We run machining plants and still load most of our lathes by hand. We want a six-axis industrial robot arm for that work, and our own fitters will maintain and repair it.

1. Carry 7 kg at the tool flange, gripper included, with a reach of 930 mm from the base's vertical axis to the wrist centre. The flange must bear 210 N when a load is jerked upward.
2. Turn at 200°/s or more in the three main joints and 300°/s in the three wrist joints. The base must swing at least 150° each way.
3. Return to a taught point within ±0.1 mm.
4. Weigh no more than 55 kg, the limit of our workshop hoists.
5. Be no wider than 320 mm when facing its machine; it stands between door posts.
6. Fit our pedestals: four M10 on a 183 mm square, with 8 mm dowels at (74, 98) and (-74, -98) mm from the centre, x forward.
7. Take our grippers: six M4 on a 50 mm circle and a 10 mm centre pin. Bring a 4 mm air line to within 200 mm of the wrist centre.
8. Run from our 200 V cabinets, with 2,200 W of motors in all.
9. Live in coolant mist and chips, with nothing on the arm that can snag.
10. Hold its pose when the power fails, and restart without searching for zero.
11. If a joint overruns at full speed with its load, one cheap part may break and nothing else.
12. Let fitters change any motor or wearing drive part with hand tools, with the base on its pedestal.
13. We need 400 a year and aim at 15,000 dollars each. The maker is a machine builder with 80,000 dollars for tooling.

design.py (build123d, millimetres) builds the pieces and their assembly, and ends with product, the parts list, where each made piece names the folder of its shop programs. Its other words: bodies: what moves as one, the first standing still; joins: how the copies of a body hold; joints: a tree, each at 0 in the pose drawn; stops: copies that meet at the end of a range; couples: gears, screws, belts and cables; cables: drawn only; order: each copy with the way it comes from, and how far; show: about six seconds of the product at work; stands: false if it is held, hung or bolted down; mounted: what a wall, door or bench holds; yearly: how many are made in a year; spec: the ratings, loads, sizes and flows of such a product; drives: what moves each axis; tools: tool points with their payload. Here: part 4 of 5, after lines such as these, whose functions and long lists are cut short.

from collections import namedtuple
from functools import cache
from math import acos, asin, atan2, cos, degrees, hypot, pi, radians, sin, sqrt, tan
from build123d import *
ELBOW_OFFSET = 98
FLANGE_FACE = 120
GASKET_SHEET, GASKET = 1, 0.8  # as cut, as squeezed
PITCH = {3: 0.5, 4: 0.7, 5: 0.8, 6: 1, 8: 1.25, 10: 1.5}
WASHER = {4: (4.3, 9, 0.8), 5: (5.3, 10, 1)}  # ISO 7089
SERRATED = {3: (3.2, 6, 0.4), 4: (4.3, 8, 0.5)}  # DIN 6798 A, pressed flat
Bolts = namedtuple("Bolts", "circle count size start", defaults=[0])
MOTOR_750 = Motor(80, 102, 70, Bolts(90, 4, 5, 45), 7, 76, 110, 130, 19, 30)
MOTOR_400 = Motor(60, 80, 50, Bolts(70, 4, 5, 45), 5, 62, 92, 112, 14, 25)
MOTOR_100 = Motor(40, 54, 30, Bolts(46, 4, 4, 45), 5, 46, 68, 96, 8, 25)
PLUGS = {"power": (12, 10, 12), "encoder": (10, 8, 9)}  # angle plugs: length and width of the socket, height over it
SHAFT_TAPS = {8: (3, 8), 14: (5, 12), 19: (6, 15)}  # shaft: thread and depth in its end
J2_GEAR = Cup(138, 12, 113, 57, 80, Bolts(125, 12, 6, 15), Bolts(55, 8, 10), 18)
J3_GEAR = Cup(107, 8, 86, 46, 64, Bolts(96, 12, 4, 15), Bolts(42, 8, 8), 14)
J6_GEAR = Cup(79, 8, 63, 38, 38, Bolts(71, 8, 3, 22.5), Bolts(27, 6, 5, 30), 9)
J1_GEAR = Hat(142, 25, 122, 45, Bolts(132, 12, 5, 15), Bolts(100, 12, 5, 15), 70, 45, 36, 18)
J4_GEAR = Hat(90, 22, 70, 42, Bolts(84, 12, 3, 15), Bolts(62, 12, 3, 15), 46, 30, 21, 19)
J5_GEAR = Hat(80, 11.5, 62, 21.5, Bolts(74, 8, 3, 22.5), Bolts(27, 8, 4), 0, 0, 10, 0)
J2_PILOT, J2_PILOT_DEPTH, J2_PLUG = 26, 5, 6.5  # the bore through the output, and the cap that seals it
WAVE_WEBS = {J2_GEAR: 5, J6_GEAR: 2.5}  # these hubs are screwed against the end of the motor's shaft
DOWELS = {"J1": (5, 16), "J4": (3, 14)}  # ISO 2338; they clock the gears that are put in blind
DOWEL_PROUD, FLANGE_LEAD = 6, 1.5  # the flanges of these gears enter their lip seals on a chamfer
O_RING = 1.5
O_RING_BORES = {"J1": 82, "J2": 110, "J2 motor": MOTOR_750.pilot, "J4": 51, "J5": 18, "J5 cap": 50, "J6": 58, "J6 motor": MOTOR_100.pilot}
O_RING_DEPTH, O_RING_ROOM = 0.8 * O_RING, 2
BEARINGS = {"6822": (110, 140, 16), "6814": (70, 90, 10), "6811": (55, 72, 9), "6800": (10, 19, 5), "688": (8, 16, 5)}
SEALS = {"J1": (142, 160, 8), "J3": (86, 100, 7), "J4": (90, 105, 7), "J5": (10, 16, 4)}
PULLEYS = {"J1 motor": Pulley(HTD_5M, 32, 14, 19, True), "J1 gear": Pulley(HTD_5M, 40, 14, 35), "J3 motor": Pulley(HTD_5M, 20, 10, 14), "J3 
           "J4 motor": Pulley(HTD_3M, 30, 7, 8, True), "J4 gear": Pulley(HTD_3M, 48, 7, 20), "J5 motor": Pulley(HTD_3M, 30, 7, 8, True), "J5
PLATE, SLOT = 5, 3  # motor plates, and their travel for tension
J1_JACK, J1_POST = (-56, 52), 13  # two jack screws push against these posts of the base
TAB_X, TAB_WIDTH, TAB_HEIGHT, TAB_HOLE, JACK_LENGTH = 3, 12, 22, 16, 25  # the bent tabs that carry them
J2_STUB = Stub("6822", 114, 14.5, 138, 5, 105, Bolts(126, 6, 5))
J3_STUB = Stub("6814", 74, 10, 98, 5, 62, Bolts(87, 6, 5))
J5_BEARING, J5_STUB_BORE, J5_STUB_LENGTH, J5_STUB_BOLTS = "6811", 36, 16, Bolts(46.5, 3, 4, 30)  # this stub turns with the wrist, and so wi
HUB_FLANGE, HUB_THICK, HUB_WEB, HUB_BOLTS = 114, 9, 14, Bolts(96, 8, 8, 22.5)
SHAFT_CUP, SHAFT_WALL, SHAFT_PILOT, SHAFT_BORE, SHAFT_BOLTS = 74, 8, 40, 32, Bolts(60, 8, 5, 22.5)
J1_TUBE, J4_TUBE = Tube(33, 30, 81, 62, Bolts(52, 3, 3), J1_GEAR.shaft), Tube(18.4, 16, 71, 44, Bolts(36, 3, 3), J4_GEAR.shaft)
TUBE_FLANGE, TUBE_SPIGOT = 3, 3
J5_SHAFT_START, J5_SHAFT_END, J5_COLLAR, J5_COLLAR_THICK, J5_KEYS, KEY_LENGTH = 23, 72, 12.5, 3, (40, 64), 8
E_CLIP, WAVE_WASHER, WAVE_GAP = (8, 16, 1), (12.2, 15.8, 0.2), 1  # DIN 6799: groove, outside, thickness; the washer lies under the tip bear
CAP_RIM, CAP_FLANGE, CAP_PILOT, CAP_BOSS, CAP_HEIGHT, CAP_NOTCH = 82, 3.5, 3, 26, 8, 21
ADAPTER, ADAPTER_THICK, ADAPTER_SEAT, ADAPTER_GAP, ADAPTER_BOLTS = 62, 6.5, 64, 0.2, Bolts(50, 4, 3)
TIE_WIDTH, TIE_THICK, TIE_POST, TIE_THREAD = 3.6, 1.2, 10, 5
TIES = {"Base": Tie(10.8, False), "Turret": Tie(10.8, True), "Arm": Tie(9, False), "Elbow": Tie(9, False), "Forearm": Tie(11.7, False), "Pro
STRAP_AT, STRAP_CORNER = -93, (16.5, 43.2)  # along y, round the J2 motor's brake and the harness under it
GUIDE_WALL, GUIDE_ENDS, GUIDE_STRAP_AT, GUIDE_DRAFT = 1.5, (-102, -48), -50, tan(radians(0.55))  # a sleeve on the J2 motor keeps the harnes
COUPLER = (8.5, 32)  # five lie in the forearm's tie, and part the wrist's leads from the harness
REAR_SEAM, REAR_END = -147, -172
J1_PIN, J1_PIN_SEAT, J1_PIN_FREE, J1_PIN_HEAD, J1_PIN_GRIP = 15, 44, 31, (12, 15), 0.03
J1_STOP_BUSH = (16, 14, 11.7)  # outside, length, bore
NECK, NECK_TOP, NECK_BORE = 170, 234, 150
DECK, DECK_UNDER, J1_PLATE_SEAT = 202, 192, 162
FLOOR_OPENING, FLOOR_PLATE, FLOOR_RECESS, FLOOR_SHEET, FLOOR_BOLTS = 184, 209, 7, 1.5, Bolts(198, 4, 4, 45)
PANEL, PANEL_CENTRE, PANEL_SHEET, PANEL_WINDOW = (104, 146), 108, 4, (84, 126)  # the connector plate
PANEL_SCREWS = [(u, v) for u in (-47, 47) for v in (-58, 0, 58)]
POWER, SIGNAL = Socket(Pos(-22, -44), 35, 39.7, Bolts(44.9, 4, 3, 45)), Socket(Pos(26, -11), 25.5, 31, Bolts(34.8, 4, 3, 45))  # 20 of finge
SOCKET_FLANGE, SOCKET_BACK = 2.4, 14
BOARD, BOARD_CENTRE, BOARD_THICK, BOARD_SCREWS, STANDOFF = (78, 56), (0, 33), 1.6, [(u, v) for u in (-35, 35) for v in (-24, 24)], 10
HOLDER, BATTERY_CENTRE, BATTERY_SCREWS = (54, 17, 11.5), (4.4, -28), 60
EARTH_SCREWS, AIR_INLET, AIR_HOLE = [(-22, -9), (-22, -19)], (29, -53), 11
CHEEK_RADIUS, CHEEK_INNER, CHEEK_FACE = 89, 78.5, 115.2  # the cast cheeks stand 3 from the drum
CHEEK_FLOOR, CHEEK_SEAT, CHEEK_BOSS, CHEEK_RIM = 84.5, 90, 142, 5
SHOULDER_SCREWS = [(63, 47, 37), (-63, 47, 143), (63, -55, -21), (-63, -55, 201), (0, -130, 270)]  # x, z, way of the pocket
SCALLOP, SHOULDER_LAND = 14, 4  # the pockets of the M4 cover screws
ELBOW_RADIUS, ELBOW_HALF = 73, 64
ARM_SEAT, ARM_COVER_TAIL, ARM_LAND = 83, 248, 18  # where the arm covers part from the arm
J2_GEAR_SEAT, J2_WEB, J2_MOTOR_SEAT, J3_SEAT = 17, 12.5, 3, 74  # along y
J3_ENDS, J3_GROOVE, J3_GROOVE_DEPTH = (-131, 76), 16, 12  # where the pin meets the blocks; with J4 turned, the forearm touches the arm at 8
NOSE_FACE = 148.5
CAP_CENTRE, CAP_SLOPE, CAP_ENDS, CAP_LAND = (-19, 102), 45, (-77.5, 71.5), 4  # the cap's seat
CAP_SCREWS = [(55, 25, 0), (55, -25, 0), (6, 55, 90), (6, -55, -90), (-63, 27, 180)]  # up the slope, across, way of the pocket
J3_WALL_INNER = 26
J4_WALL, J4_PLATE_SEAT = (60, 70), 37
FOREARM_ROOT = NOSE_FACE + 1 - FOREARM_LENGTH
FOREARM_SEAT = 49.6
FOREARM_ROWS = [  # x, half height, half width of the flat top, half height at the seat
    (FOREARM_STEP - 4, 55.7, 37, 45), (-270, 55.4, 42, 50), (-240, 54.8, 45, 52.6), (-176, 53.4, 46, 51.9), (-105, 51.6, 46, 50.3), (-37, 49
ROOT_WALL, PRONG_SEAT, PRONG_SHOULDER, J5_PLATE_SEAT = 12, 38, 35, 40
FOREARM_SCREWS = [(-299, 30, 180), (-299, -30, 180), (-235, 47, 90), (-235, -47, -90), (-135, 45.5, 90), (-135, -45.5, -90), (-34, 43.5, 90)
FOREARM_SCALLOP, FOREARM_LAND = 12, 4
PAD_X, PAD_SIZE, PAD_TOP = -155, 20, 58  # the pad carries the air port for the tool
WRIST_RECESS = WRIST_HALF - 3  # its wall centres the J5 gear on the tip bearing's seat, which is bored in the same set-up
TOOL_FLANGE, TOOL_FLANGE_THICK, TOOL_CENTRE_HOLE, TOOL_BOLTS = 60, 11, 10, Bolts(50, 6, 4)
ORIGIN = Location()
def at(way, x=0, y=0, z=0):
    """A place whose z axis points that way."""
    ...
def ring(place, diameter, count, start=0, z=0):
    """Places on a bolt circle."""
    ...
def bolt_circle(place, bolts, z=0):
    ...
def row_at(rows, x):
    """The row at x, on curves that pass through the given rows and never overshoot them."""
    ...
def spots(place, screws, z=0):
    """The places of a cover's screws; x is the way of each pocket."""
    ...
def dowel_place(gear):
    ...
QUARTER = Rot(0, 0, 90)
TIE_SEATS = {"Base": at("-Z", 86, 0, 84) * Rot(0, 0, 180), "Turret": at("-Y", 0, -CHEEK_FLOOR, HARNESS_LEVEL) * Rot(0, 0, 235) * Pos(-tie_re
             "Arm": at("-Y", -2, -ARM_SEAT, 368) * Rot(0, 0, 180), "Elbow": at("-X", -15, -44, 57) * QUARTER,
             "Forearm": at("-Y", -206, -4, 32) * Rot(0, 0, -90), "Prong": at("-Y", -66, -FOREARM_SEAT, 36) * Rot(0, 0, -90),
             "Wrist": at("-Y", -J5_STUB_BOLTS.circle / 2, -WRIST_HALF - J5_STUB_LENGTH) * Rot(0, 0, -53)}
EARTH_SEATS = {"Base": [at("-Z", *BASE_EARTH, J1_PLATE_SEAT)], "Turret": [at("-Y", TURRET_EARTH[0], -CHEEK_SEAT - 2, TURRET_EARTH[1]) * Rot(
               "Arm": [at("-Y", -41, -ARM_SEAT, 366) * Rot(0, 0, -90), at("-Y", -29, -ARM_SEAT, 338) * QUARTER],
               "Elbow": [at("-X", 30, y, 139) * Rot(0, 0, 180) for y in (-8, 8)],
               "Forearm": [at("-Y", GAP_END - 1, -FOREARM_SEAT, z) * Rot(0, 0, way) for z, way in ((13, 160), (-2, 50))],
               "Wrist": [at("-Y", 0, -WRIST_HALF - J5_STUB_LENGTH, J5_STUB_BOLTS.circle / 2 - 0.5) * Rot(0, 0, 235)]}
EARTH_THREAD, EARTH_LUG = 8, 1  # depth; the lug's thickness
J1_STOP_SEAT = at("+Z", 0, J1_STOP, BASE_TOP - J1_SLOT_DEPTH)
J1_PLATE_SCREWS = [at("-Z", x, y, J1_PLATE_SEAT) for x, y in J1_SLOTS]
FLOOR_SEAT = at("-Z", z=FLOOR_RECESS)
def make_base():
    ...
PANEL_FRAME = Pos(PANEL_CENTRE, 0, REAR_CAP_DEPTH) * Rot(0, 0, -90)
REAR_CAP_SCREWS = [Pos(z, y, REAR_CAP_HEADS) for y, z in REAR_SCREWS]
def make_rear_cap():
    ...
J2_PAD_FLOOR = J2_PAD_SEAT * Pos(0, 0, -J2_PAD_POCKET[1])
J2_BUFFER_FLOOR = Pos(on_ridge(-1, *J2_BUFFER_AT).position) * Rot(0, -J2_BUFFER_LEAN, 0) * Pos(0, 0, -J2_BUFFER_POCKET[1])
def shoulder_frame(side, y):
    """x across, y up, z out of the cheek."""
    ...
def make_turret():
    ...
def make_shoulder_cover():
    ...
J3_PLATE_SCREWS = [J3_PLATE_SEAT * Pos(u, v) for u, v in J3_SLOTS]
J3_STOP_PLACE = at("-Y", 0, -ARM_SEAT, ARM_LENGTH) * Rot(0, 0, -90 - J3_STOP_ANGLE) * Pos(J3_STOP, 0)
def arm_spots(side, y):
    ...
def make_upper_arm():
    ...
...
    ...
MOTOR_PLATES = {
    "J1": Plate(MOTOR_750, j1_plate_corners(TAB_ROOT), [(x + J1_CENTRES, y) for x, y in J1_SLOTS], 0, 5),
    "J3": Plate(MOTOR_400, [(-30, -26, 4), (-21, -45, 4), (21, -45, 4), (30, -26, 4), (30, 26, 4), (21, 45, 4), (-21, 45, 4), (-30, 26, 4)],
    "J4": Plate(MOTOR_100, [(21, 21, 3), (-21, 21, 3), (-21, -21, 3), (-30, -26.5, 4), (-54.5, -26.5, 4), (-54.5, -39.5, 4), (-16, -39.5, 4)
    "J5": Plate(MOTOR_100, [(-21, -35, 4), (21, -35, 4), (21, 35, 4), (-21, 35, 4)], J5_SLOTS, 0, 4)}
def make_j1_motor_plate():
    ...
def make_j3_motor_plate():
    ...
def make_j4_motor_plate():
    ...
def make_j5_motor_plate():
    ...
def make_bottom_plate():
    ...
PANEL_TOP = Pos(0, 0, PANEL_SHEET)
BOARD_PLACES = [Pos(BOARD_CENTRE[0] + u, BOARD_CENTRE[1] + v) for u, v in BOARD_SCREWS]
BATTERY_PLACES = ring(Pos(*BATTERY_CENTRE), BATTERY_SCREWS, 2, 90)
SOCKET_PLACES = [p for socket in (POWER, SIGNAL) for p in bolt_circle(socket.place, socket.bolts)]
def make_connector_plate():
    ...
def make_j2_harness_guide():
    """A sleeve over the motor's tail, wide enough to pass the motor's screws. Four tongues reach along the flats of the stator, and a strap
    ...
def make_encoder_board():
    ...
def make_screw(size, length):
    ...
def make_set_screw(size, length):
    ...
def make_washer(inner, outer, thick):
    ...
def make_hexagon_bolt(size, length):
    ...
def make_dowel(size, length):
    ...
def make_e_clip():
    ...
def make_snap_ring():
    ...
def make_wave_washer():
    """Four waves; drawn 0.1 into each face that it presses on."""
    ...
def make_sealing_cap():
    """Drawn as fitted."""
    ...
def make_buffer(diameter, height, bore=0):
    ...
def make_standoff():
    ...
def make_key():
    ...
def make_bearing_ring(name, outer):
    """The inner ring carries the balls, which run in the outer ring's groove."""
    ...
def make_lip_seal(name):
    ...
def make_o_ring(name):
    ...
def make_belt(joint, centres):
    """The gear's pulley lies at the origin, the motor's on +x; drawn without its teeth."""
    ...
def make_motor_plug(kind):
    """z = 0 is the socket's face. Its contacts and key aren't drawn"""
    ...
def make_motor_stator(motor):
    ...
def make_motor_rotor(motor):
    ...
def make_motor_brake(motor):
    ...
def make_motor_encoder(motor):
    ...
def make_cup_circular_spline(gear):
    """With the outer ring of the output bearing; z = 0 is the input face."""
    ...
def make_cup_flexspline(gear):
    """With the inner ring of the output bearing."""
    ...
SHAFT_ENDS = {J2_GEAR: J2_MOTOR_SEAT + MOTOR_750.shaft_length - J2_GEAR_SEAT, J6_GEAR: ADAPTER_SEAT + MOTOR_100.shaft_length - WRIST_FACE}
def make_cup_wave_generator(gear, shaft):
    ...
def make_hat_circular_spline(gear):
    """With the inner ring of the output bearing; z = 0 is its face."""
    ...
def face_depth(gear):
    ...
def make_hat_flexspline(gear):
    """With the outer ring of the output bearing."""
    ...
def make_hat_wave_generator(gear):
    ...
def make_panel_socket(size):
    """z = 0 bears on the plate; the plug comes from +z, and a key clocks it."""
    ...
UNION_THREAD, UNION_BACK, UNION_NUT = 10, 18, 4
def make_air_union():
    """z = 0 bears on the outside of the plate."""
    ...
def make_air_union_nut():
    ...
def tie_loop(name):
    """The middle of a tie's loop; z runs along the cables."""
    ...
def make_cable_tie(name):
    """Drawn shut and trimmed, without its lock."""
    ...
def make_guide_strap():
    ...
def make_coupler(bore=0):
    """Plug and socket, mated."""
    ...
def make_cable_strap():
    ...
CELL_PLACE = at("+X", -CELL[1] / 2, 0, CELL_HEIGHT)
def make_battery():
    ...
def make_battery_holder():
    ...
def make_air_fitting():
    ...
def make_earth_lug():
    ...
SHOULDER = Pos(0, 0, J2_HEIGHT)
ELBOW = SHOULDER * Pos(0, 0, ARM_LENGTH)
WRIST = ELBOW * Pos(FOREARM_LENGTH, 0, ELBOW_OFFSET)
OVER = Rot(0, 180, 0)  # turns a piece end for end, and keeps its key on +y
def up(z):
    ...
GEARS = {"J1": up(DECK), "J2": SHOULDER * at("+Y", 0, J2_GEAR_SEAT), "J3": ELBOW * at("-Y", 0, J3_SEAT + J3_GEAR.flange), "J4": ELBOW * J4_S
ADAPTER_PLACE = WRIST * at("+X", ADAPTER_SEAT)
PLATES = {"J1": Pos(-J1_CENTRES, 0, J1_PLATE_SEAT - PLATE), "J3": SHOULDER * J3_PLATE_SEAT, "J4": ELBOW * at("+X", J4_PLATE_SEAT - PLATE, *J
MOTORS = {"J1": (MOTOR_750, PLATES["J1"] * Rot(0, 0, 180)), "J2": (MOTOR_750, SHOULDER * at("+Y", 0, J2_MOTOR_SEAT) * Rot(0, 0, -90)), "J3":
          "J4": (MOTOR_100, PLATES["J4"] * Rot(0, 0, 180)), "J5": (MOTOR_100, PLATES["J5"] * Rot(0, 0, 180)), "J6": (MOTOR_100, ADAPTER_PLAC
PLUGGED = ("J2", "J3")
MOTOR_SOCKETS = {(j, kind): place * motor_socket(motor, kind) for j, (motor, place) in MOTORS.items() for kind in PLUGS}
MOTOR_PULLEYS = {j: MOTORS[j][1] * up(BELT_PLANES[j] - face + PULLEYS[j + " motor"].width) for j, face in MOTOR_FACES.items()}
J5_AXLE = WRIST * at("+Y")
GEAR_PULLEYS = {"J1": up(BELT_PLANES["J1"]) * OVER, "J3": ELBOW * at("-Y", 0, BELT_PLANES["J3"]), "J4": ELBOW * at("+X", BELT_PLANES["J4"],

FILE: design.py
KEYED_PULLEYS = {**{j + " motor": p for j, p in MOTOR_PULLEYS.items()}, **{j + " gear": GEAR_PULLEYS[j] for j in ("J3", "J5")}}


def belt(joint):
    axis = Plane(MOTOR_PULLEYS[joint]).z_dir
    span = MOTOR_PULLEYS[joint].position - GEAR_PULLEYS[joint].position
    span -= axis * span.dot(axis)
    return Plane(GEAR_PULLEYS[joint].position, span, axis).location * make_belt(joint, span.length)


def motor_parts(make, size):
    return [place * make(motor) for motor, place in MOTORS.values() if motor is size]


REAR_CAP = at("-X", REAR_SEAM - GASKET)
PANEL_PLACE = REAR_CAP * PANEL_FRAME * up(GASKET)
FLOOR_PLACE = FLOOR_SEAT * up(GASKET)
PANEL_INSIDE = PANEL_PLACE * OVER
BOARD_PLACE = PANEL_INSIDE * Pos(*BOARD_CENTRE, STANDOFF)
HOLDER_PLACE = PANEL_PLACE * Pos(*BATTERY_CENTRE) * OVER * QUARTER
HUB_PLACE = SHOULDER * shoulder_frame(1, CHEEK_SEAT)
STUBS = {"J2": (J2_STUB, SHOULDER * shoulder_frame(-1, CHEEK_SEAT)), "J3": (J3_STUB, ELBOW * at("-Y", 0, -J3_SEAT))}
SUPPORTS = {**{j: place * up(-stub.neck_length - BEARINGS[stub.bearing][2]) for j, (stub, place) in STUBS.items()}, "J5": WRIST * forearm_frame(-1, PRONG_SHOULDER)}
O_RING_SEATS = {**{j: GEARS[j] for j in ("J1", "J2", "J4", "J5")}, "J2 motor": MOTORS["J2"][1], "J5 cap": J5_AXLE * up(J5_TOP) * OVER, "J6": ADAPTER_PLACE * up(ADAPTER_STEP), "J6 motor": ADAPTER_PLACE}
DOWEL_PLACES = {j: GEARS[j] * dowel_place(gear) * up(DOWEL_PROUD - DOWELS[j][1]) for j, gear in (("J1", J1_GEAR), ("J4", J4_GEAR))}
J3_BUFFERS = [ELBOW * J3_GROOVE_FACE * Rot(0, 0, angle) * way for angle, way in zip(J3_BUFFER_ANGLES, (up(-J3_GROOVE_DEPTH), Rot(180, 0, 0)))]
SHAFT_PLACE = WRIST * at("-X", FOREARM_ROOT)
TOOL_PLACE = WRIST * at("+X", FLANGE_FACE - TOOL_FLANGE_THICK)
SHOULDER_COVERS = [SHOULDER * shoulder_frame(side, CHEEK_FACE + GASKET) for side in (-1, 1)]
FOREARM_COVERS = [WRIST * forearm_frame(side, FOREARM_SEAT + GASKET) for side in (-1, 1)]
ELBOW_CAP = ELBOW * ELBOW_CAP_FRAME
UNDER_RIM = up(-(GASKET + GASKET_SHEET) / 2)
UNION_PLACE = PANEL_PLACE * Pos(*AIR_INLET, PANEL_SHEET)
FITTING_PLACE = WRIST * at("-Z", PAD_X, 0, row_at(FOREARM_ROWS, PAD_X)[3] - 3.6)
LINKS = {"Base": ("base", ORIGIN), "Turret": ("turret", SHOULDER), "Arm": ("upper arm", SHOULDER), "Elbow": ("elbow", ELBOW), "Forearm": ("forearm", WRIST), "Prong": ("forearm", WRIST), "Wrist": ("wrist", WRIST)}
EARTHS = {"Plate": ("base", [PANEL_PLACE * Pos(u, v) * OVER for u, v in EARTH_SCREWS]), **{name: (LINKS[name][0], [LINKS[name][1] * p for p in seats]) for name, seats in EARTH_SEATS.items()}}
LUGS = [(name, body, place) for name, (body, places) in EARTHS.items() for place in places]  # each takes one lead, and a serrated washer locks its screw
TIE_PLACES = {name: frame * TIE_SEATS[name] for name, (_, frame) in LINKS.items()}
COUPLERS = dict(zip(("air", "J5 power", "J6 power", "J6 encoder", "J5 encoder"), ring(TIE_PLACES["Forearm"] * tie_loop("Forearm"), 2 * TIES["Forearm"].radius - COUPLER[0] - 0.2, 5, 72)))

# The covers' screws: body, thread, length, and their lands, cover by cover. The first of each cover bonds it to earth, through a serrated washer on a bare land.
COVER_SCREWS = {"Shoulder cover": ("turret", 4, 12, [spots(cover, SHOULDER_SCREWS, SHOULDER_LAND) for cover in SHOULDER_COVERS]),
                "Arm cover": ("upper arm", 4, 25, [[SHOULDER * p for p in arm_spots(side, ARM_SEAT + GASKET + ARM_LAND)] for side in (-1, 1)]),
                "Elbow cap": ("elbow", 4, 10, [spots(ELBOW_CAP, CAP_SCREWS, CAP_LAND)]),
                "Forearm cover": ("forearm", 3, 10, [spots(cover, FOREARM_SCREWS, FOREARM_LAND) for cover in FOREARM_COVERS])}

# Places where washers lie on the motor plates: body, thread, places
WASHERS = {"J1": ("base", 5, [p * up(PLATE) for p in J1_PLATE_SCREWS]), "J3": ("upper arm", 4, [SHOULDER * p * up(PLATE) for p in J3_PLATE_SCREWS]),
           "J4": ("elbow", 4, [ELBOW * p * up(PLATE) for p in J4_PLATE_SCREWS]), "J5": ("forearm", 4, [WRIST * p * up(PLATE) for p in J5_PLATE_SCREWS])}


def from_behind(place, bolts, z):
    return [p * OVER for p in bolt_circle(place, bolts, z)]


def motor_screws(joint, body, length):
    motor, place = MOTORS[joint]
    return body, motor.bolts.size, length, from_behind(place, motor.bolts, -motor.flange)


def plate_screws(joint, length):
    body, size, places = WASHERS[joint]
    return body, size, length, [p * up(WASHER[size][2]) for p in places]


def end_screw(joint, gear, length):
    return joint + " rotor", SHAFT_TAPS[MOTORS[joint][0].shaft][0], length, [GEARS[joint] * up(SHAFT_ENDS[gear] + WAVE_WEBS[gear])]


def stub_screws(joint, body, length):
    stub, place = STUBS[joint]
    return body, stub.bolts.size, length, bolt_circle(place, stub.bolts, stub.flange_thick)


SCREWS = {  # ISO 4762, but for the J1 plate's, which a spanner reaches from the rear: body, thread, length, places
    "Bottom plate screw": ("base", 4, 8, bolt_circle(FLOOR_PLACE, FLOOR_BOLTS, FLOOR_SHEET)),
    "Rear cap screw": ("base", 4, 25, [REAR_CAP * p for p in REAR_CAP_SCREWS]),
    "Connector plate screw": ("base", 4, 10, [PANEL_PLACE * Pos(u, v, PANEL_SHEET) for u, v in PANEL_SCREWS]),
    "Socket screw": ("base", 3, 6, [PANEL_PLACE * p * up(PANEL_SHEET + SOCKET_FLANGE) for p in SOCKET_PLACES]),
    "Standoff screw": ("base", 3, 8, [PANEL_PLACE * p * up(PANEL_SHEET) for p in BOARD_PLACES]),
    "Board screw": ("base", 3, 6, [BOARD_PLACE * Pos(u, v, BOARD_THICK) for u, v in BOARD_SCREWS]),
    "Battery screw": ("base", 3, 6, [PANEL_PLACE * p * OVER * up(2) for p in BATTERY_PLACES]),
    **{name + " earth screw": (body, 4, 6 if name == "Plate" else 8, [p * up(EARTH_LUG + SERRATED[4][2]) for p in places]) for name, (body, places) in EARTHS.items()},
    **{name + " tie screw": (body, 3, 5, [TIE_PLACES[name] * up(TIE_THICK)]) for name, (body, _) in LINKS.items()},
    **{name + " screw": (body, size, length, [p * up(SERRATED[size][2] * (k == 0)) for lands in covers for k, p in enumerate(lands)]) for name, (body, size, length, covers) in COVER_SCREWS.items()},
    "J1 deck screw": ("base", 5, 20, from_behind(ORIGIN, J1_GEAR.face_bolts, DECK_UNDER)),
    "J1 output screw": ("turret", 5, 35, from_behind(GEARS["J1"], J1_GEAR.flange_bolts, J1_GEAR.length - J1_GEAR.flange)),
    "J1 tube screw": ("turret", 3, 8, bolt_circle(GEARS["J1"], J1_TUBE.bolts, J1_GEAR.length + TUBE_FLANGE)),
    "J1 pulley screw": ("J1 input", 3, 20, bolt_circle(GEAR_PULLEYS["J1"], input_bolts(J1_GEAR))),
    "J1 motor screw": motor_screws("J1", "base", 12),
    "J1 plate screw": plate_screws("J1", 16),
    "J1 jack screw": ("base", 4, JACK_LENGTH, [at("-X", J1_JACK[0] - J1_POST / 2 - JACK_LENGTH, side * J1_JACK[1], J1_PLATE_SEAT - PLATE + TAB_HOLE) for side in (-1, 1)]),
    "J2 case screw": ("upper arm", 6, 25, bolt_circle(GEARS["J2"], J2_GEAR.case_bolts, J2_GEAR.flange)),
    "J2 output screw": ("turret", 10, 30, bolt_circle(HUB_PLACE, J2_GEAR.out_bolts, HUB_WEB - HUB_NECK)),
    "J2 hub screw": ("turret", 8, 20, bolt_circle(HUB_PLACE, HUB_BOLTS, HUB_THICK)),
    "J2 motor screw": motor_screws("J2", "upper arm", 16),
    "J2 stub screw": stub_screws("J2", "turret", 16),
    "J2 end screw": end_screw("J2", J2_GEAR, 16),
    "J3 case screw": ("upper arm", 4, 14, from_behind(GEARS["J3"], J3_GEAR.case_bolts, 0)),
    "J3 output screw": ("elbow", 8, 20, bolt_circle(ELBOW * at("-Y", 0, J3_WALL_INNER), J3_GEAR.out_bolts)),
    "J3 stub screw": stub_screws("J3", "upper arm", 12),
    "J3 motor screw": motor_screws("J3", "upper arm", 10),
    "J3 plate screw": plate_screws("J3", 12),
    "J4 wall screw": ("elbow", 3, 16, from_behind(GEARS["J4"], J4_GEAR.face_bolts, J4_WALL[0] - J4_WALL[1])),
    "J4 output screw": ("forearm", 3, 30, from_behind(GEARS["J4"], J4_GEAR.flange_bolts, J4_GEAR.length - J4_GEAR.flange)),
    "J4 shaft screw": ("forearm", 5, 20, bolt_circle(SHAFT_PLACE, SHAFT_BOLTS, SHAFT_WALL)),
    "J4 tube screw": ("forearm", 3, 8, bolt_circle(GEARS["J4"], J4_TUBE.bolts, J4_GEAR.length + TUBE_FLANGE)),
    "J4 pulley screw": ("J4 input", 3, 12, bolt_circle(GEAR_PULLEYS["J4"], input_bolts(J4_GEAR))),
    "J4 motor screw": motor_screws("J4", "elbow", 10),
    "J4 plate screw": plate_screws("J4", 14),
    "J5 case screw": ("forearm", 3, 20, bolt_circle(GEARS["J5"], J5_GEAR.flange_bolts, J5_GEAR.length + CAP_FLANGE)),
    "J5 output screw": ("wrist", 4, 10, from_behind(GEARS["J5"], J5_GEAR.face_bolts, WRIST_HEADS - WRIST_RECESS)),
    "J5 stub screw": ("wrist", J5_STUB_BOLTS.size, 25, bolt_circle(WRIST * J5_STUB_SEAT, J5_STUB_BOLTS, J5_STUB_LENGTH)),
    "J5 motor screw": motor_screws("J5", "forearm", 10),
    "J5 plate screw": plate_screws("J5", 14),
    "J6 end screw": end_screw("J6", J6_GEAR, 8),
    "J6 motor screw": motor_screws("J6", "wrist", 10),
    "J6 adapter screw": ("wrist", 3, 8, bolt_circle(ADAPTER_PLACE, ADAPTER_BOLTS, ADAPTER_HEADS)),
    "J6 case screw": ("wrist", 3, 12, bolt_circle(GEARS["J6"], J6_GEAR.case_bolts, J6_GEAR.flange - 3.2)),
    "Tool flange screw": ("flange", 5, 12, bolt_circle(TOOL_PLACE, J6_GEAR.out_bolts, TOOL_HEADS))}


def screws(name):
    _, size, length, places = SCREWS[name]
    return [place * (make_hexagon_bolt if name == "J1 plate screw" else make_screw)(size, length) for place in places]


def washers(joint):
    _, size, places = WASHERS[joint]
    return [place * make_washer(*WASHER[size]) for place in places]


def serrated_washers(cover):
    _, size, _, covers = COVER_SCREWS[cover]
    return [lands[0] * make_washer(*SERRATED[size]) for lands in covers]


def set_screw(name):
    return KEYED_PULLEYS[name] * set_screw_place(PULLEYS[name]) * make_set_screw(*set_screw_size(PULLEYS[name]))


def stock_pulley(name):
    return KEYED_PULLEYS[name] * make_stock_pulley(PULLEYS[name])


def o_ring(name):
    return O_RING_SEATS[name] * up(O_RING_DEPTH / 2) * make_o_ring(name)


if __name__ == "__main__":
    shoulder_gasket, arm_gasket, forearm_gasket = make_shoulder_gasket(), make_arm_gasket(), make_forearm_gasket()
    assembly = Compound(children=[
        ORIGIN * make_base(),  # Base-1
        FLOOR_PLACE * UNDER_RIM * make_bottom_gasket(),  # Bottom gasket-1
        FLOOR_PLACE * make_bottom_plate(),  # Bottom plate-1
        REAR_CAP * UNDER_RIM * make_rear_gasket(),  # Rear gasket-1
        REAR_CAP * make_rear_cap(),  # Rear cap-1
        PANEL_PLACE * make_connector_plate(),  # Connector plate-1
        PANEL_PLACE * UNDER_RIM * make_panel_gasket(),  # Panel gasket-1
        PANEL_PLACE * POWER.place * PANEL_TOP * make_panel_socket(POWER),  # Power socket-1
        PANEL_PLACE * SIGNAL.place * PANEL_TOP * make_panel_socket(SIGNAL),  # Signal socket-1
        *[PANEL_INSIDE * p * make_standoff() for p in BOARD_PLACES],  # Standoff
        BOARD_PLACE * make_encoder_board(),  # Encoder board-1
        HOLDER_PLACE * make_battery_holder(),  # Battery holder-1
        HOLDER_PLACE * CELL_PLACE * make_battery(),  # Battery-1
        *[p * make_earth_lug() for *_, p in LUGS],  # Earth lug
        *[p * up(EARTH_LUG) * make_washer(*SERRATED[4]) for *_, p in LUGS],  # Earth washer
        UNION_PLACE * make_air_union(),  # Air union-1
        UNION_PLACE * up(-PANEL_SHEET - UNION_NUT) * make_air_union_nut(),  # Air union nut-1
        FITTING_PLACE * make_air_fitting(),  # Air fitting-1
        TIE_PLACES["Base"] * make_cable_tie("Base"),  # Base cable tie-1
        TIE_PLACES["Turret"] * make_cable_tie("Turret"),  # Turret cable tie-1
        TIE_PLACES["Arm"] * make_cable_tie("Arm"),  # Arm cable tie-1
        TIE_PLACES["Elbow"] * make_cable_tie("Elbow"),  # Elbow cable tie-1
        TIE_PLACES["Forearm"] * make_cable_tie("Forearm"),  # Forearm cable tie-1
        TIE_PLACES["Prong"] * make_cable_tie("Prong"),  # Prong cable tie-1
        TIE_PLACES["Wrist"] * make_cable_tie("Wrist"),  # Wrist cable tie-1
        COUPLERS["air"] * make_coupler(4),  # Air coupler-1
        *[COUPLERS[j + " power"] * make_coupler() for j in ("J5", "J6")],  # Power coupler
        *[COUPLERS[j + " encoder"] * make_coupler() for j in ("J5", "J6")],  # Encoder coupler
        SHOULDER * at("-Y", 0, STRAP_AT) * make_cable_strap(),  # Cable strap-1
        MOTORS["J2"][1] * make_j2_harness_guide(),  # J2 harness guide-1
        SHOULDER * at("-Y", 0, GUIDE_STRAP_AT + TIE_WIDTH / 2) * make_guide_strap(),  # Guide strap-1
        J1_STOP_SEAT * make_j1_stop_pin(),  # J1 stop pin-1
        J1_STOP_SEAT * up(J1_PIN_FREE) * make_buffer(*J1_STOP_BUSH),  # J1 buffer-1
        SHOULDER * J2_PAD_FLOOR * make_j2_front_buffer(),  # J2 front buffer-1
        SHOULDER * J2_BUFFER_FLOOR * make_j2_rear_buffer(),  # J2 rear buffer-1
        SHOULDER * J3_STOP_PLACE * make_j3_stop_pin(),  # J3 stop pin-1
        *[p * make_j3_buffer() for p in J3_BUFFERS],  # J3 buffer
        DOWEL_PLACES["J1"] * make_dowel(*DOWELS["J1"]),  # J1 dowel-1
        DOWEL_PLACES["J4"] * make_dowel(*DOWELS["J4"]),  # J4 dowel-1
        up(NECK_TOP - SEALS["J1"][2]) * make_lip_seal("J1"),  # J1 seal-1
        o_ring("J1"),  # J1 O-ring-1
        GEARS["J1"] * make_hat_circular_spline(J1_GEAR),  # J1 circular spline-1
        GEARS["J1"] * make_hat_flexspline(J1_GEAR),  # J1 flexspline-1
        GEARS["J1"] * make_hat_wave_generator(J1_GEAR),  # J1 wave generator-1
        GEARS["J1"] * up(J1_GEAR.length) * make_j1_cable_tube(),  # J1 cable tube-1
        GEAR_PULLEYS["J1"] * make_j1_gear_pulley(),  # J1 gear pulley-1
        stock_pulley("J1 motor"),  # J1 motor pulley-1
        PLATES["J1"] * make_j1_motor_plate(),  # J1 motor plate-1
        belt("J1"),  # J1 belt-1
        SHOULDER * make_turret(),  # Turret-1
        *[p * UNDER_RIM * shoulder_gasket for p in SHOULDER_COVERS],  # Shoulder gasket
        *[p * make_shoulder_cover() for p in SHOULDER_COVERS],  # Shoulder cover
        HUB_PLACE * make_j2_hub(),  # J2 hub-1
        STUBS["J2"][1] * make_j2_stub(),  # J2 stub-1
        SUPPORTS["J2"] * make_bearing_ring("6822", False),  # J2 bearing inner ring-1
        SUPPORTS["J2"] * make_bearing_ring("6822", True),  # J2 bearing outer ring-1
        o_ring("J2"),  # J2 O-ring-1
        o_ring("J2 motor"),  # J2 motor O-ring-1
        GEARS["J2"] * up(J2_GEAR.length - J2_PILOT_DEPTH - J2_PLUG) * make_sealing_cap(),  # J2 sealing cap-1
        GEARS["J2"] * make_cup_circular_spline(J2_GEAR),  # J2 circular spline-1
        GEARS["J2"] * make_cup_flexspline(J2_GEAR),  # J2 flexspline-1

        GEARS["J2"] * Rot(0, 0, -90) * make_cup_wave_generator(J2_GEAR, MOTOR_750.shaft),  # J2 wave generator-1
        SHOULDER * make_upper_arm(),  # Upper arm-1
        *[SHOULDER * shoulder_frame(-1, y) * UNDER_RIM * arm_gasket for y in (ARM_SEAT + GASKET, -ARM_SEAT)],  # Arm gasket
        SHOULDER * make_near_arm_cover(),  # Near arm cover-1
        SHOULDER * make_far_arm_cover(),  # Far arm cover-1
        STUBS["J3"][1] * make_j3_stub(),  # J3 stub-1
        SUPPORTS["J3"] * make_bearing_ring("6814", False),  # J3 bearing inner ring-1
        SUPPORTS["J3"] * make_bearing_ring("6814", True),  # J3 bearing outer ring-1
        ELBOW * at("+Y", 0, ELBOW_HALF - SEALS["J3"][2]) * make_lip_seal("J3"),  # J3 seal-1
        GEARS["J3"] * make_cup_circular_spline(J3_GEAR),  # J3 circular spline-1
        GEARS["J3"] * make_cup_flexspline(J3_GEAR),  # J3 flexspline-1
        GEARS["J3"] * make_cup_wave_generator(J3_GEAR, PULLEYS["J3 gear"].bore),  # J3 wave generator-1
        stock_pulley("J3 gear"),  # J3 gear pulley-1
        stock_pulley("J3 motor"),  # J3 motor pulley-1
        PLATES["J3"] * make_j3_motor_plate(),  # J3 motor plate-1
        belt("J3"),  # J3 belt-1
        ELBOW * make_elbow_housing(),  # Elbow housing-1
        ELBOW_CAP * UNDER_RIM * make_elbow_gasket(),  # Elbow gasket-1
        ELBOW_CAP * make_elbow_cap(),  # Elbow cap-1
        ELBOW * at("+X", NOSE_FACE - SEALS["J4"][2], 0, ELBOW_OFFSET) * make_lip_seal("J4"),  # J4 seal-1
        o_ring("J4"),  # J4 O-ring-1
        GEARS["J4"] * make_hat_circular_spline(J4_GEAR),  # J4 circular spline-1
        GEARS["J4"] * make_hat_flexspline(J4_GEAR),  # J4 flexspline-1
        GEARS["J4"] * make_hat_wave_generator(J4_GEAR),  # J4 wave generator-1
        GEARS["J4"] * up(J4_GEAR.length) * make_j4_cable_tube(),  # J4 cable tube-1
        GEAR_PULLEYS["J4"] * make_j4_gear_pulley(),  # J4 gear pulley-1
        *[stock_pulley(j + " motor") for j in ("J4", "J5")],  # Wrist motor pulley
        PLATES["J4"] * make_j4_motor_plate(),  # J4 motor plate-1
        belt("J4"),  # J4 belt-1
        SHAFT_PLACE * make_j4_shaft(),  # J4 shaft-1
        WRIST * make_forearm(),  # Forearm-1
        *[p * UNDER_RIM * forearm_gasket for p in FOREARM_COVERS],  # Forearm gasket
        *[p * make_forearm_cover() for p in FOREARM_COVERS],  # Forearm cover
        WRIST * Pos(PAD_X, 0, PAD_TOP) * make_set_screw(5, 5),  # Air port plug-1
        WRIST * J5_STUB_SEAT * make_j5_stub(),  # J5 stub-1
        SUPPORTS["J5"] * make_bearing_ring(J5_BEARING, False),  # J5 bearing inner ring-1
        SUPPORTS["J5"] * make_bearing_ring(J5_BEARING, True),  # J5 bearing outer ring-1
        WRIST * forearm_frame(-1, J5_BEARING_END) * make_snap_ring(),  # J5 snap ring-1
        o_ring("J5"),  # J5 O-ring-1
        o_ring("J5 cap"),  # J5 cap O-ring-1
        J5_AXLE * up(J5_TOP + CAP_HEIGHT - SEALS["J5"][2]) * make_lip_seal("J5"),  # J5 seal-1
        J5_AXLE * up(CLIP_FACE - E_CLIP[2]) * make_e_clip(),  # J5 clip-1
        J5_AXLE * up(J5_SHAFT_START - WAVE_GAP) * make_wave_washer(),  # Wave washer-1
        GEARS["J5"] * make_hat_circular_spline(J5_GEAR),  # J5 circular spline-1
        GEARS["J5"] * make_hat_flexspline(J5_GEAR),  # J5 flexspline-1
        GEARS["J5"] * make_hat_wave_generator(J5_GEAR),  # J5 wave generator-1
        J5_AXLE * make_j5_input_shaft(),  # J5 input shaft-1
        *[J5_AXLE * Pos(0, KEYSEAT_FLOOR, z) * make_key() for z in J5_KEYS],  # Key
        J5_AXLE * up(J5_SHAFT_START) * make_bearing_ring("688", False),  # Tip bearing inner ring-1
        J5_AXLE * up(J5_SHAFT_START) * make_bearing_ring("688", True),  # Tip bearing outer ring-1
        J5_AXLE * up(CAP_JOURNAL_START) * make_bearing_ring("6800", False),  # Cap bearing inner ring-1
        J5_AXLE * up(CAP_JOURNAL_START) * make_bearing_ring("6800", True),  # Cap bearing outer ring-1
        J5_AXLE * up(J5_TOP) * make_j5_bearing_cap(),  # J5 bearing cap-1
        stock_pulley("J5 gear"),  # J5 gear pulley-1
        PLATES["J5"] * make_j5_motor_plate(),  # J5 motor plate-1
        belt("J5"),  # J5 belt-1
        WRIST * make_wrist_body(),  # Wrist body-1
        ADAPTER_PLACE * make_j6_adapter(),  # J6 adapter-1
        o_ring("J6"),  # J6 O-ring-1
        o_ring("J6 motor"),  # J6 motor O-ring-1
        GEARS["J6"] * make_cup_circular_spline(J6_GEAR),  # J6 circular spline-1
        GEARS["J6"] * make_cup_flexspline(J6_GEAR),  # J6 flexspline-1
        GEARS["J6"] * Rot(0, 0, -90) * make_cup_wave_generator(J6_GEAR, MOTOR_100.shaft),  # J6 wave generator-1
        TOOL_PLACE * make_tool_flange(),  # Tool flange-1
        *motor_parts(make_motor_stator, MOTOR_750),  # Motor 750 W stator
        *motor_parts(make_motor_rotor, MOTOR_750),  # Motor 750 W rotor
        *motor_parts(make_motor_brake, MOTOR_750),  # Motor 750 W brake
        *motor_parts(make_motor_encoder, MOTOR_750),  # Motor 750 W encoder
        *motor_parts(make_motor_stator, MOTOR_400),  # Motor 400 W stator
        *motor_parts(make_motor_rotor, MOTOR_400),  # Motor 400 W rotor
        *motor_parts(make_motor_brake, MOTOR_400),  # Motor 400 W brake
        *motor_parts(make_motor_encoder, MOTOR_400),  # Motor 400 W encoder
        *motor_parts(make_motor_stator, MOTOR_100),  # Motor 100 W stator
        *motor_parts(make_motor_rotor, MOTOR_100),  # Motor 100 W rotor
        *motor_parts(make_motor_brake, MOTOR_100),  # Motor 100 W brake
        *motor_parts(make_motor_encoder, MOTOR_100),  # Motor 100 W encoder
        *[MOTOR_SOCKETS[j, "power"] * make_motor_plug("power") for j in PLUGGED],  # Power plug
        *[MOTOR_SOCKETS[j, "encoder"] * make_motor_plug("encoder") for j in PLUGGED],  # Encoder plug
        set_screw("J1 motor"),  # J1 motor set screw-1
        set_screw("J3 motor"),  # J3 motor set screw-1
        set_screw("J3 gear"),  # J3 gear set screw-1
        set_screw("J4 motor"),  # J4 motor set screw-1
        set_screw("J5 motor"),  # J5 motor set screw-1
        set_screw("J5 gear"),  # J5 gear set screw-1
        *washers("J1"),  # J1 washer
        *washers("J3"),  # J3 washer
        *washers("J4"),  # J4 washer
        *washers("J5"),  # J5 washer
        *serrated_washers("Shoulder cover"),  # Shoulder cover washer
        *serrated_washers("Arm cover"),  # Arm cover washer
        *serrated_washers("Elbow cap"),  # Elbow cap washer
        *serrated_washers("Forearm cover"),  # Forearm cover washer
        *screws("Bottom plate screw"),  # Bottom plate screw
        *screws("Rear cap screw"),  # Rear cap screw
        *screws("Connector plate screw"),  # Connector plate screw
        *screws("Socket screw"),  # Socket screw
        *screws("Standoff screw"),  # Standoff screw
        *screws("Board screw"),  # Board screw
        *screws("Battery screw"),  # Battery screw
        *screws("J1 deck screw"),  # J1 deck screw
        *screws("J1 output screw"),  # J1 output screw
        *screws("J1 tube screw"),  # J1 tube screw
        *screws("J1 pulley screw"),  # J1 pulley screw
        *screws("J1 motor screw"),  # J1 motor screw
        *screws("J1 plate screw"),  # J1 plate screw
        *screws("J1 jack screw"),  # J1 jack screw
        *screws("J2 case screw"),  # J2 case screw
        *screws("J2 output screw"),  # J2 output screw
        *screws("J2 hub screw"),  # J2 hub screw
        *screws("J2 motor screw"),  # J2 motor screw
        *screws("J2 end screw"),  # J2 end screw
        *screws("J2 stub screw"),  # J2 stub screw
        *screws("Shoulder cover screw"),  # Shoulder cover screw
        *screws("J3 case screw"),  # J3 case screw
        *screws("J3 output screw"),  # J3 output screw
        *screws("J3 stub screw"),  # J3 stub screw
        *screws("J3 motor screw"),  # J3 motor screw
        *screws("J3 plate screw"),  # J3 plate screw
        *screws("Arm cover screw"),  # Arm cover screw
        *screws("J4 wall screw"),  # J4 wall screw
        *screws("J4 output screw"),  # J4 output screw
        *screws("J4 shaft screw"),  # J4 shaft screw
        *screws("J4 tube screw"),  # J4 tube screw
        *screws("J4 pulley screw"),  # J4 pulley screw
        *screws("J4 motor screw"),  # J4 motor screw
        *screws("J4 plate screw"),  # J4 plate screw
        *screws("Elbow cap screw"),  # Elbow cap screw
        *screws("J5 case screw"),  # J5 case screw
        *screws("J5 output screw"),  # J5 output screw
        *screws("J5 stub screw"),  # J5 stub screw
        *screws("J5 motor screw"),  # J5 motor screw
        *screws("J5 plate screw"),  # J5 plate screw
        *screws("Forearm cover screw"),  # Forearm cover screw
        *screws("J6 motor screw"),  # J6 motor screw
        *screws("J6 end screw"),  # J6 end screw
        *screws("J6 adapter screw"),  # J6 adapter screw
        *screws("J6 case screw"),  # J6 case screw
        *screws("Tool flange screw"),  # Tool flange screw
        *screws("Plate earth screw"),  # Plate earth screw
        *screws("Base earth screw"),  # Base earth screw
        *screws("Turret earth screw"),  # Turret earth screw
        *screws("Arm earth screw"),  # Arm earth screw
        *screws("Elbow earth screw"),  # Elbow earth screw
        *screws("Forearm earth screw"),  # Forearm earth screw
        *screws("Wrist earth screw"),  # Wrist earth screw
        *screws("Base tie screw"),  # Base tie screw
        *screws("Turret tie screw"),  # Turret tie screw
        *screws("Arm tie screw"),  # Arm tie screw
        *screws("Elbow tie screw"),  # Elbow tie screw
        *screws("Forearm tie screw"),  # Forearm tie screw
        *screws("Prong tie screw"),  # Prong tie screw
        *screws("Wrist tie screw"),  # Wrist tie screw
    ])


# ================================================================ the product
CAST, BAR, WHITE = "aluminium A356", "aluminium 6061-T6", "#f2f2f0 paint"
MADE = {
    **dict.fromkeys(["Base", "Rear cap", "Turret", "Shoulder cover", "Upper arm", "Near arm cover", "Far arm cover", "Elbow housing", "Elbow cap", "Forearm", "Forearm cover", "Wrist body"], (CAST, WHITE)),
    **dict.fromkeys(["Bottom gasket", "Rear gasket", "Panel gasket", "Shoulder gasket", "Arm gasket", "Elbow gasket", "Forearm gasket"], ("rubber NBR", "light grey rubber")),
    "Bottom plate": ("steel DC01", "zinc steel"),
    **dict.fromkeys(["Connector plate", *[j + " motor plate" for j in MOTOR_PLATES]], ("mild steel S235", "zinc steel")),
    **dict.fromkeys(["J2 stub", "J5 input shaft"], ("steel C45", "blackened steel")),
    **dict.fromkeys(["J2 hub", "J3 stub", "J4 shaft", "J5 stub"], ("aluminium 7075-T6", "aluminium")),
    "Tool flange": ("aluminium 7075-T6", "#e4e4e2 aluminium"),
    **dict.fromkeys(["J5 bearing cap", "J6 adapter", "J1 gear pulley", "J4 gear pulley", "J1 cable tube", "J4 cable tube"], (BAR, "aluminium")),
    "J2 harness guide": ("PA6", "white plastic"),
    "Encoder board": ("FR4", "green"),
    **dict.fromkeys(["J1 stop pin", "J3 stop pin"], ("alloy steel 42CrMo4", "blackened steel")),
    **dict.fromkeys(["J2 front buffer", "J3 buffer", "J2 rear buffer"], ("PA6", "white plastic"))}
pieces = {name: {"folder": name.lower().replace(" ", "_"), "material": material, "finish": finish} for name, (material, finish) in MADE.items()}


def point(place, x=0, y=0, z=0):
    return [round(v, 3) for v in (place * Pos(x, y, z)).position]


def heading(place, x=0, y=0, z=1):
    return [round(b - a, 4) for a, b in zip(place.position, (place * Pos(x, y, z)).position)]


def threads(bolts, z0, z1):
    return [{"male": False, "d": bolts.size, "pitch": PITCH[bolts.size], "from": point(p, z=z0), "to": point(p, z=z1)} for p in bolt_circle(ORIGIN, bolts)]


def bought(name, finish, grams, material="steel", **more):
    return {"bought": name, "finish": finish, "material": material, "grams": grams, **more}


MOTOR_PARTS = ("stator", "rotor", "brake", "encoder")
MOTOR_KINDS = {MOTOR_750: ("750 W", "2.39 N m 4.4 A", (1600, 600, 550, 150)), MOTOR_400: ("400 W", "1.27 N m 2.6 A", (850, 300, 280, 70)), MOTOR_100: ("100 W", "0.32 N m 1.1 A", (320, 100, 130, 50))}
for size, (watts, rating, masses) in MOTOR_KINDS.items():
    for part, grams, finish in zip(MOTOR_PARTS, masses, ("black paint", "steel", "dark grey paint", "black plastic")):
        pieces[f"Motor {watts} {part}"] = bought(f"AC servo motor {watts} 200 V {rating} with 24 V brake, 17-bit absolute encoder, oil seal, and keyed and tapped shaft", finish, grams)
    thread, depth = SHAFT_TAPS[size.shaft]
    pieces[f"Motor {watts} rotor"]["threads"] = threads(Bolts(0, 1, thread), size.shaft_length, size.shaft_length - depth)

GEAR_PARTS = ("circular spline", "flexspline", "wave generator")
GEAR_KINDS = {"J1": ("hollow shaft hat type size 32", 80, (1700, 1900, 560)), "J2": ("cup type size 32", 120, (1750, 1100, 350)), "J3": ("cup type with input shaft size 25", 80, (950, 550, 250)),
              "J4": ("hollow shaft hat type size 20", 50, (520, 600, 260)), "J5": ("flat hat type size 17", 100, (190, 170, 60)), "J6": ("cup type size 17", 50, (430, 180, 70))}
for joint, (kind, ratio, masses) in GEAR_KINDS.items():
    for part, grams in zip(GEAR_PARTS, masses):
        pieces[f"{joint} {part}"] = bought(f"strain wave reducer {kind}, {ratio}:1, with crossed roller bearing", "#e4e4e2 paint" if joint == "J6" else "steel", grams)
for joint, gear in (("J2", J2_GEAR), ("J3", J3_GEAR), ("J6", J6_GEAR)):
    pieces[joint + " flexspline"]["threads"] = threads(gear.out_bolts, gear.length, gear.length - gear.out_depth)
for joint, gear, tube in (("J1", J1_GEAR, J1_TUBE), ("J4", J4_GEAR, J4_TUBE), ("J5", J5_GEAR, None)):
    pieces[joint + " circular spline"]["threads"] = threads(gear.face_bolts, 0, face_depth(gear))
    if tube:
        pieces[joint + " flexspline"]["threads"] = threads(tube.bolts, gear.length, gear.length - 5.5)
        pieces[joint + " wave generator"]["threads"] = threads(input_bolts(gear), -gear.reach, 9 - gear.reach)
for name, number, kind, grams in (("J2", "6822", "2RS C3", 500), ("J3", "6814", "2RS C3", 134), ("J5", J5_BEARING, "2RS C3", 83), ("Tip", "688", "2Z C3", 4), ("Cap", "6800", "2Z C3", 5)):
    for half in ("inner", "outer"):
        pieces[f"{name} bearing {half} ring"] = bought("deep groove ball bearing {}-{} {} x {} x {}".format(number, kind, *BEARINGS[number]), "steel", grams / 2)
for joint, grams in (("J1", 45), ("J3", 18), ("J4", 20), ("J5", 1)):  # drawn as fitted: as sold, the rubber case is 0.3 over its bore and the lip 1.5 under its shaft
    pieces[joint + " seal"] = bought("radial shaft lip seal {} x {} x {} NBR".format(*SEALS[joint]), "black rubber", grams, "rubber NBR")
for joint, name, grams in (("J1", "350-5M-12", 17), ("J3", "400-5M-9", 15), ("J4", "234-3M-6", 4), ("J5", "312-3M-6", 5)):
    pieces[joint + " belt"] = bought("toothed belt HTD " + name, "black rubber", grams, "rubber CR")
PULLEY_PIECES = {name: "Wrist motor pulley" if name in ("J4 motor", "J5 motor") else name + " pulley" for name in KEYED_PULLEYS}
for name, grams in (("J1 motor", 85), ("J3 motor", 22), ("J3 gear", 38), ("J4 motor", 15), ("J5 gear", 10)):
    tooth, teeth, _, bore, flanged = PULLEYS[name]
    pieces[PULLEY_PIECES[name]] = bought(f"toothed pulley HTD {teeth}-{tooth.pitch}M, {'two flanges' if flanged else 'no flanges'}, bore {bore} with keyway", "aluminium", grams, "aluminium")
    size, wall = set_screw_size(PULLEYS[name])
    pieces[PULLEY_PIECES[name]]["threads"] = [{"male": False, "d": size, "pitch": PITCH[size], "from": point(set_screw_place(PULLEYS[name])), "to": point(set_screw_place(PULLEYS[name]), z=-wall)}]
pieces |= {joint + " dowel": {"bought": "ISO2338 {}x{}".format(*size)} for joint, size in DOWELS.items()}
pieces |= {joint + " O-ring": {"bought": f"ORING {bore}x{O_RING}"} for joint, bore in O_RING_BORES.items()}
# All screws but those that bond to earth, which have serrated washers, go in with medium threadlocker, which also seals the holes that are tapped through; it isn't listed as a join
pieces |= {name: {"bought": f"ISO4762 M{size}x{length}"} for name, (_, size, length, _) in SCREWS.items()}
pieces["J1 plate screw"]["bought"] = "ISO4017 M{}x{}".format(*SCREWS["J1 plate screw"][1:3])
for name in pieces:
    if name.endswith(("cover screw", "cap screw")) or name in ("J6 case screw", "Tool flange screw"):
        pieces[name]["finish"] = "zinc steel"
pieces |= {joint + " washer": {"bought": f"ISO7089 M{size}"} for joint, (_, size, _) in WASHERS.items()}
pieces |= {name + " washer": bought(f"serrated lock washer DIN 6798 A {SERRATED[size][0]}", "zinc steel", {3: 0.06, 4: 0.14}[size]) for name, (_, size, *_) in COVER_SCREWS.items()}
pieces |= {name + " set screw": {"bought": "ISO4026 M{}x{}".format(*set_screw_size(PULLEYS[name]))} for name in KEYED_PULLEYS}
pieces |= {name + " cable tie": bought("cable tie 3.6 wide with an eye for M3", "white plastic", 1, "PA6") for name in TIES}
UNION = "push-in bulkhead union M10 x 1 for 4 mm tube, with nut and sealing washer"  # the washer isn't drawn
pieces |= {
    "Cable strap": bought("cable tie 3.6 wide, 300 long, heat-stabilised", "white plastic", 1.5, "PA6"),
    "Guide strap": bought("cable tie 3.6 wide, 370 long, heat-stabilised", "white plastic", 2, "PA6"),
    "Power coupler": bought("keyed in-line plug and socket, 6 poles, 250 V 4 A, 8.5 across", "black plastic", 5, "PA6"),
    "Encoder coupler": bought("keyed and screened in-line plug and socket, 6 poles, 8.5 across", "nickel", 7, "brass"),
    "Power plug": bought("keyed and latched angle plug for a servo motor, 6 poles, 250 V 15 A", "black plastic", 4, "PA6"),
    "Encoder plug": bought("keyed, latched and screened angle plug for an encoder, 6 poles", "black plastic", 3, "PA6"),
    "Air coupler": bought("straight push-in union for 4 mm tube", "white plastic", 3, "PA6"),
    "J1 buffer": bought("polyurethane bush 11.7 x 16 x 14, 90 Shore A", "black rubber", 2, "TPU"),
    "J2 sealing cap": bought("sealing cap 26 x 6.5 NBR", "black rubber", 5, "rubber NBR"),
    "J5 snap ring": bought("snap ring for bores SB 72, 1.5 thick", "blackened steel", 7, "spring steel"),
    "J5 clip": {"bought": f"DIN6799 {E_CLIP[0]}"},
    "Wave washer": bought("wave washer for a 16 mm bearing, 0.2 thick, 1.6 high free, 50 N at 1.0", "steel", 0.12, "spring steel", flexible=True),
    "Standoff": {"bought": f"STANDOFF M3x{STANDOFF}"},
    "Air port plug": {"bought": "ISO4026 M5x5"},
    "Key": bought("parallel key DIN 6885 A 3 x 3 x 8", "steel", 0.5),
    "Power socket": bought("sealed keyed flange socket MIL-DTL-26482 22-41, 600 V, 14 poles of 13 A and 27 of 7.5 A", "nickel", 45, "aluminium"),
    "Signal socket": bought("sealed keyed flange socket MIL-DTL-26482 16-26, 26 poles of 7.5 A", "nickel", 25, "aluminium"),
    "Battery": bought("primary lithium cell ER14505 3.6 V 2.4 Ah", "blue plastic", 18),
    "Battery holder": bought("clip holder for one AA cell, with lead and keyed plug", "black plastic", 7, "PP"),
    "Earth washer": bought(f"serrated lock washer DIN 6798 A {SERRATED[4][0]}", "zinc steel", 0.14),
    "Earth lug": bought("ring terminal M4 for 1.5 mm2", "tin", 1, "copper"),
    "Air union": bought(UNION, "nickel", 14, "brass", threads=[{"male": True, "d": UNION_THREAD, "pitch": 1, "from": [0, 0, 0], "to": [0, 0, -UNION_BACK]}]),
    "Air union nut": bought(UNION, "nickel", 2, "brass", threads=[{"male": False, "d": UNION_THREAD, "pitch": 1, "from": [0, 0, 0], "to": [0, 0, UNION_NUT]}]),
    "Air fitting": bought("push-in fitting M5 with thread sealant, for 4 mm tube", "nickel", 4, "brass", threads=[{"male": True, "d": 5, "pitch": PITCH[5], "from": [0, 0, 0], "to": [0, 0, -3]}])}

COUNTS = {**{name: len(row[3]) for name, row in SCREWS.items()}, **{j + " washer": len(row[2]) for j, row in WASHERS.items()}, "Standoff": len(BOARD_SCREWS), "Earth lug": len(LUGS), "Earth washer": len(LUGS),
          **{name + " washer": len(row[3]) for name, row in COVER_SCREWS.items()},
          **dict.fromkeys(["Shoulder gasket", "Shoulder cover", "Arm gasket", "Forearm gasket", "Forearm cover", "Key", "J3 buffer", "Power coupler", "Encoder coupler", "Power plug", "Encoder plug"], 2)}


def copies(*names):
    """All copies of these pieces; a name with its number stands for itself."""
    return [copy for name in names for copy in ([name] if name[-1].isdigit() else [f"{name}-{k + 1}" for k in range(COUNTS.get(name, 1))])]


def motor(joint, *parts):
    size = MOTORS[joint][0]
    number = [j for j, (m, _) in MOTORS.items() if m is size].index(joint) + 1
    return [f"Motor {MOTOR_KINDS[size][0]} {part}-{number}" for part in parts or MOTOR_PARTS]


def gear(joint):
    return [f"{joint} {part}" for part in GEAR_PARTS]


def rings(name):
    return [f"{name} bearing {half} ring" for half in ("inner", "outer")]


FIXED = ("stator", "brake", "encoder")
MOTOR_PULLEY_COPIES = {"J1": "J1 motor pulley-1", "J3": "J3 motor pulley-1", "J4": "Wrist motor pulley-1", "J5": "Wrist motor pulley-2"}
bodies = {
    "base": copies("Base", *motor("J1", *FIXED)),
    "turret": copies("Turret", "J1 flexspline", "J1 cable tube", "J2 hub", "J2 flexspline", "J2 stub", "J2 bearing inner ring", "J2 sealing cap", "J2 front buffer", "J2 rear buffer", "Shoulder gasket", "Shoulder cover"),
    "upper arm": copies("Upper arm", "J2 circular spline", "J2 O-ring", "J2 motor O-ring", "J2 bearing outer ring", *motor("J2", *FIXED), *motor("J3", *FIXED), "J3 motor plate", "J3 washer", "J3 belt", "J3 circular spline",
                        "J3 stub", "J3 stop pin", "J3 bearing inner ring", "Cable strap", "J2 harness guide", "Guide strap", "Power plug", "Encoder plug", "Arm gasket", "Near arm cover", "Far arm cover"),
    "elbow": copies("Elbow housing", "J3 flexspline", "J3 seal", "J3 bearing outer ring", *motor("J4", *FIXED), "J4 motor plate", "J4 washer", "J4 belt", "J4 circular spline", "J4 O-ring", "J4 seal",
                    "J3 buffer", "J4 dowel", "Elbow gasket", "Elbow cap"),
    "forearm": copies("Forearm", "J4 shaft", "J4 flexspline", "J4 cable tube", *motor("J5", *FIXED), "J5 motor plate", "J5 washer", "J5 belt", "J5 flexspline", "J5 bearing cap", "Cap bearing outer ring", "J5 seal",
                      "J5 cap O-ring", "J5 bearing outer ring", "J5 snap ring", "Air coupler", "Power coupler", "Encoder coupler", "Air fitting", "Air port plug", "Forearm gasket", "Forearm cover"),
    "wrist": copies("Wrist body", "J5 circular spline", "J5 O-ring", "J5 stub", "J5 bearing inner ring", "Tip bearing outer ring", "Wave washer", "J6 adapter", "J6 O-ring", "J6 motor O-ring",
                    *motor("J6", *FIXED), "J6 circular spline"),
    "flange": copies("Tool flange", "J6 flexspline"),
    **{j + " rotor": copies(*motor(j, "rotor"), pulley, j + " motor set screw") for j, pulley in MOTOR_PULLEY_COPIES.items()},
    **{j + " rotor": copies(*motor(j, "rotor"), j + " wave generator") for j in ("J2", "J6")},
    **{j + " input": copies(j + " wave generator", j + " gear pulley") for j in MOTOR_PULLEY_COPIES}}
bodies["J3 input"] += copies("J3 gear set screw")
bodies["J5 input"] += copies("J5 gear set screw", "J5 input shaft", "Key", "J5 clip", "Tip bearing inner ring", "Cap bearing inner ring")
for name, (body, *_) in SCREWS.items():
    bodies[body] += copies(name)
for name, (body, *_) in COVER_SCREWS.items():
    bodies[body] += copies(name + " washer")
for name, (body, _) in LINKS.items():
    bodies[body] += copies(name + " cable tie")
for k, (_, body, _) in enumerate(LUGS):
    bodies[body] += [f"Earth lug-{k + 1}", f"Earth washer-{k + 1}"]

X, Y, Z = [1, 0, 0], [0, 1, 0], [0, 0, 1]
# Torques: the motor's, times belt and gear, times about 0.7, or the gear's own rating where that is lower. The controller keeps the ranges; J1, J2 and J3 have buffered stops just beyond them.
AXES = {  # on, moves, at, axis, range; the link that carries the motor, turns of the wave generator for one of the joint; rated and peak N m, degrees a second
    "J1": ("base", "turret", ORIGIN * up(DECK), Z, [-170, 170], "base", -80, 153, 395, 300),
    "J2": ("turret", "upper arm", SHOULDER, Y, [-120, 120], "upper arm", 120, 178, 459, 240),
    "J3": ("upper arm", "elbow", ELBOW, Y, [-130, 75], "upper arm", -80, 82, 178, 300),
    "J4": ("elbow", "forearm", GEARS["J4"], X, [-165, 165], "elbow", -50, 18, 54, 375),
    "J5": ("forearm", "wrist", WRIST, Y, [-120, 120], "forearm", 101, 16, 37, 375),
    "J6": ("wrist", "flange", GEARS["J6"], X, [-360, 360], "wrist", -50, 11, 33, 600)}
joints, couples, drives = [], [], []
for name, (on, moves, place, axis, limits, carrier, ratio, rated, peak, speed) in AXES.items():
    belted = name in MOTOR_PULLEY_COPIES
    joints += [{"name": name, "type": "hinge", "on": on, "moves": moves, "at": point(place), "axis": axis, "range": limits},
               {"name": name + " rotor", "type": "hinge", "on": carrier, "moves": name + " rotor", "at": point(MOTORS[name][1]), "axis": axis}]
    couples.append({"follows": name + (" input" if belted else " rotor"), "drive": name, "ratio": ratio, "between": copies(name + " wave generator", name + (" circular spline" if name == "J5" else " flexspline")), "unit": True})
    if belted:
        joints.append({"name": name + " input", "type": "hinge", "on": carrier, "moves": name + " input", "at": point(GEARS[name]), "axis": axis})
        couples.append({"follows": name + " rotor", "drive": name + " input", "between": copies(MOTOR_PULLEY_COPIES[name], name + " gear pulley"), "belt": name + " belt-1"})
    drives.append({"joint": name, "by": motor(name, "stator", "rotor"), "rated": rated, "peak": peak, "speed": speed, "brake": True})

joins = [[a + "-1", b + "-1", "press"] for a, b in (
    ("J1 seal", "Base"), ("J3 seal", "Elbow housing"), ("J4 seal", "Elbow housing"), ("J5 seal", "J5 bearing cap"), ("J2 sealing cap", "J2 flexspline"),
    ("J2 bearing outer ring", "Upper arm"), ("J3 bearing outer ring", "Elbow housing"), ("J5 bearing outer ring", "Forearm"), ("Tip bearing inner ring", "J5 input shaft"), ("Cap bearing inner ring", "J5 input shaft"),
    ("J1 dowel", "Base"), ("J4 dowel", "Elbow housing"), ("J1 stop pin", "Base"), ("J1 buffer", "J1 stop pin"), ("J3 stop pin", "Upper arm"))]
joins += [["Battery-1", "Battery holder-1", "snap"], ["J5 clip-1", "J5 input shaft-1", "snap"], ["J5 snap ring-1", "Forearm-1", "snap"], ["J2 front buffer-1", "Turret-1", "glue"], ["J2 rear buffer-1", "Turret-1", "glue"], *[[buffer, "Elbow housing-1", "glue"] for buffer in copies("J3 buffer")],
          ["Power plug-1", *motor("J2", "brake"), "snap"], ["Encoder plug-1", *motor("J2", "encoder"), "snap"], *[[plug + "-2", *motor("J3", "encoder"), "snap"] for plug in ("Power plug", "Encoder plug")],
          ["Cable strap-1", *motor("J2", "brake"), "tie"], ["Guide strap-1", "J2 harness guide-1", "tie"], ["Guide strap-1", *motor("J2", "stator"), "tie"],
          *[["Forearm cable tie-1", coupler, "tie"] for coupler in copies("Air coupler", "Power coupler", "Encoder coupler")]]


# ---------------------------------------------------------------- order of assembly
def back(way):
    return [-v for v in way]


def put(names, way=None, travel=200, **more):
    return {"put": [c for name in ([names] if isinstance(names, str) else names) for c in ([name] if name[0] == "@" else copies(name))], **({"from": way, "travel": travel} if way else {}), **more}


def drive_in(name, first=0, last=None):
    return put(copies(name)[first:last], heading(SCREWS[name][3][first]), 120)


def pulley_on(name, copy, way):
    return [put(copy, way, 60), put(name + " set screw", heading(KEYED_PULLEYS[name] * set_screw_place(PULLEYS[name])), 40)]

def plugs_on(joint):
    return [put(f"{kind.title()} plug-{PLUGGED.index(joint) + 1}", heading(MOTOR_SOCKETS[joint, kind]), 12) for kind in PLUGS]


def motor_unit(joint, *more):
    way = heading(MOTORS[joint][1])
    return {"group": joint + " motor", "steps": [put(motor(joint)), put(joint + " motor plate", way, 60), drive_in(joint + " motor screw"), *pulley_on(joint + " motor", MOTOR_PULLEY_COPIES[joint], way), *more]}
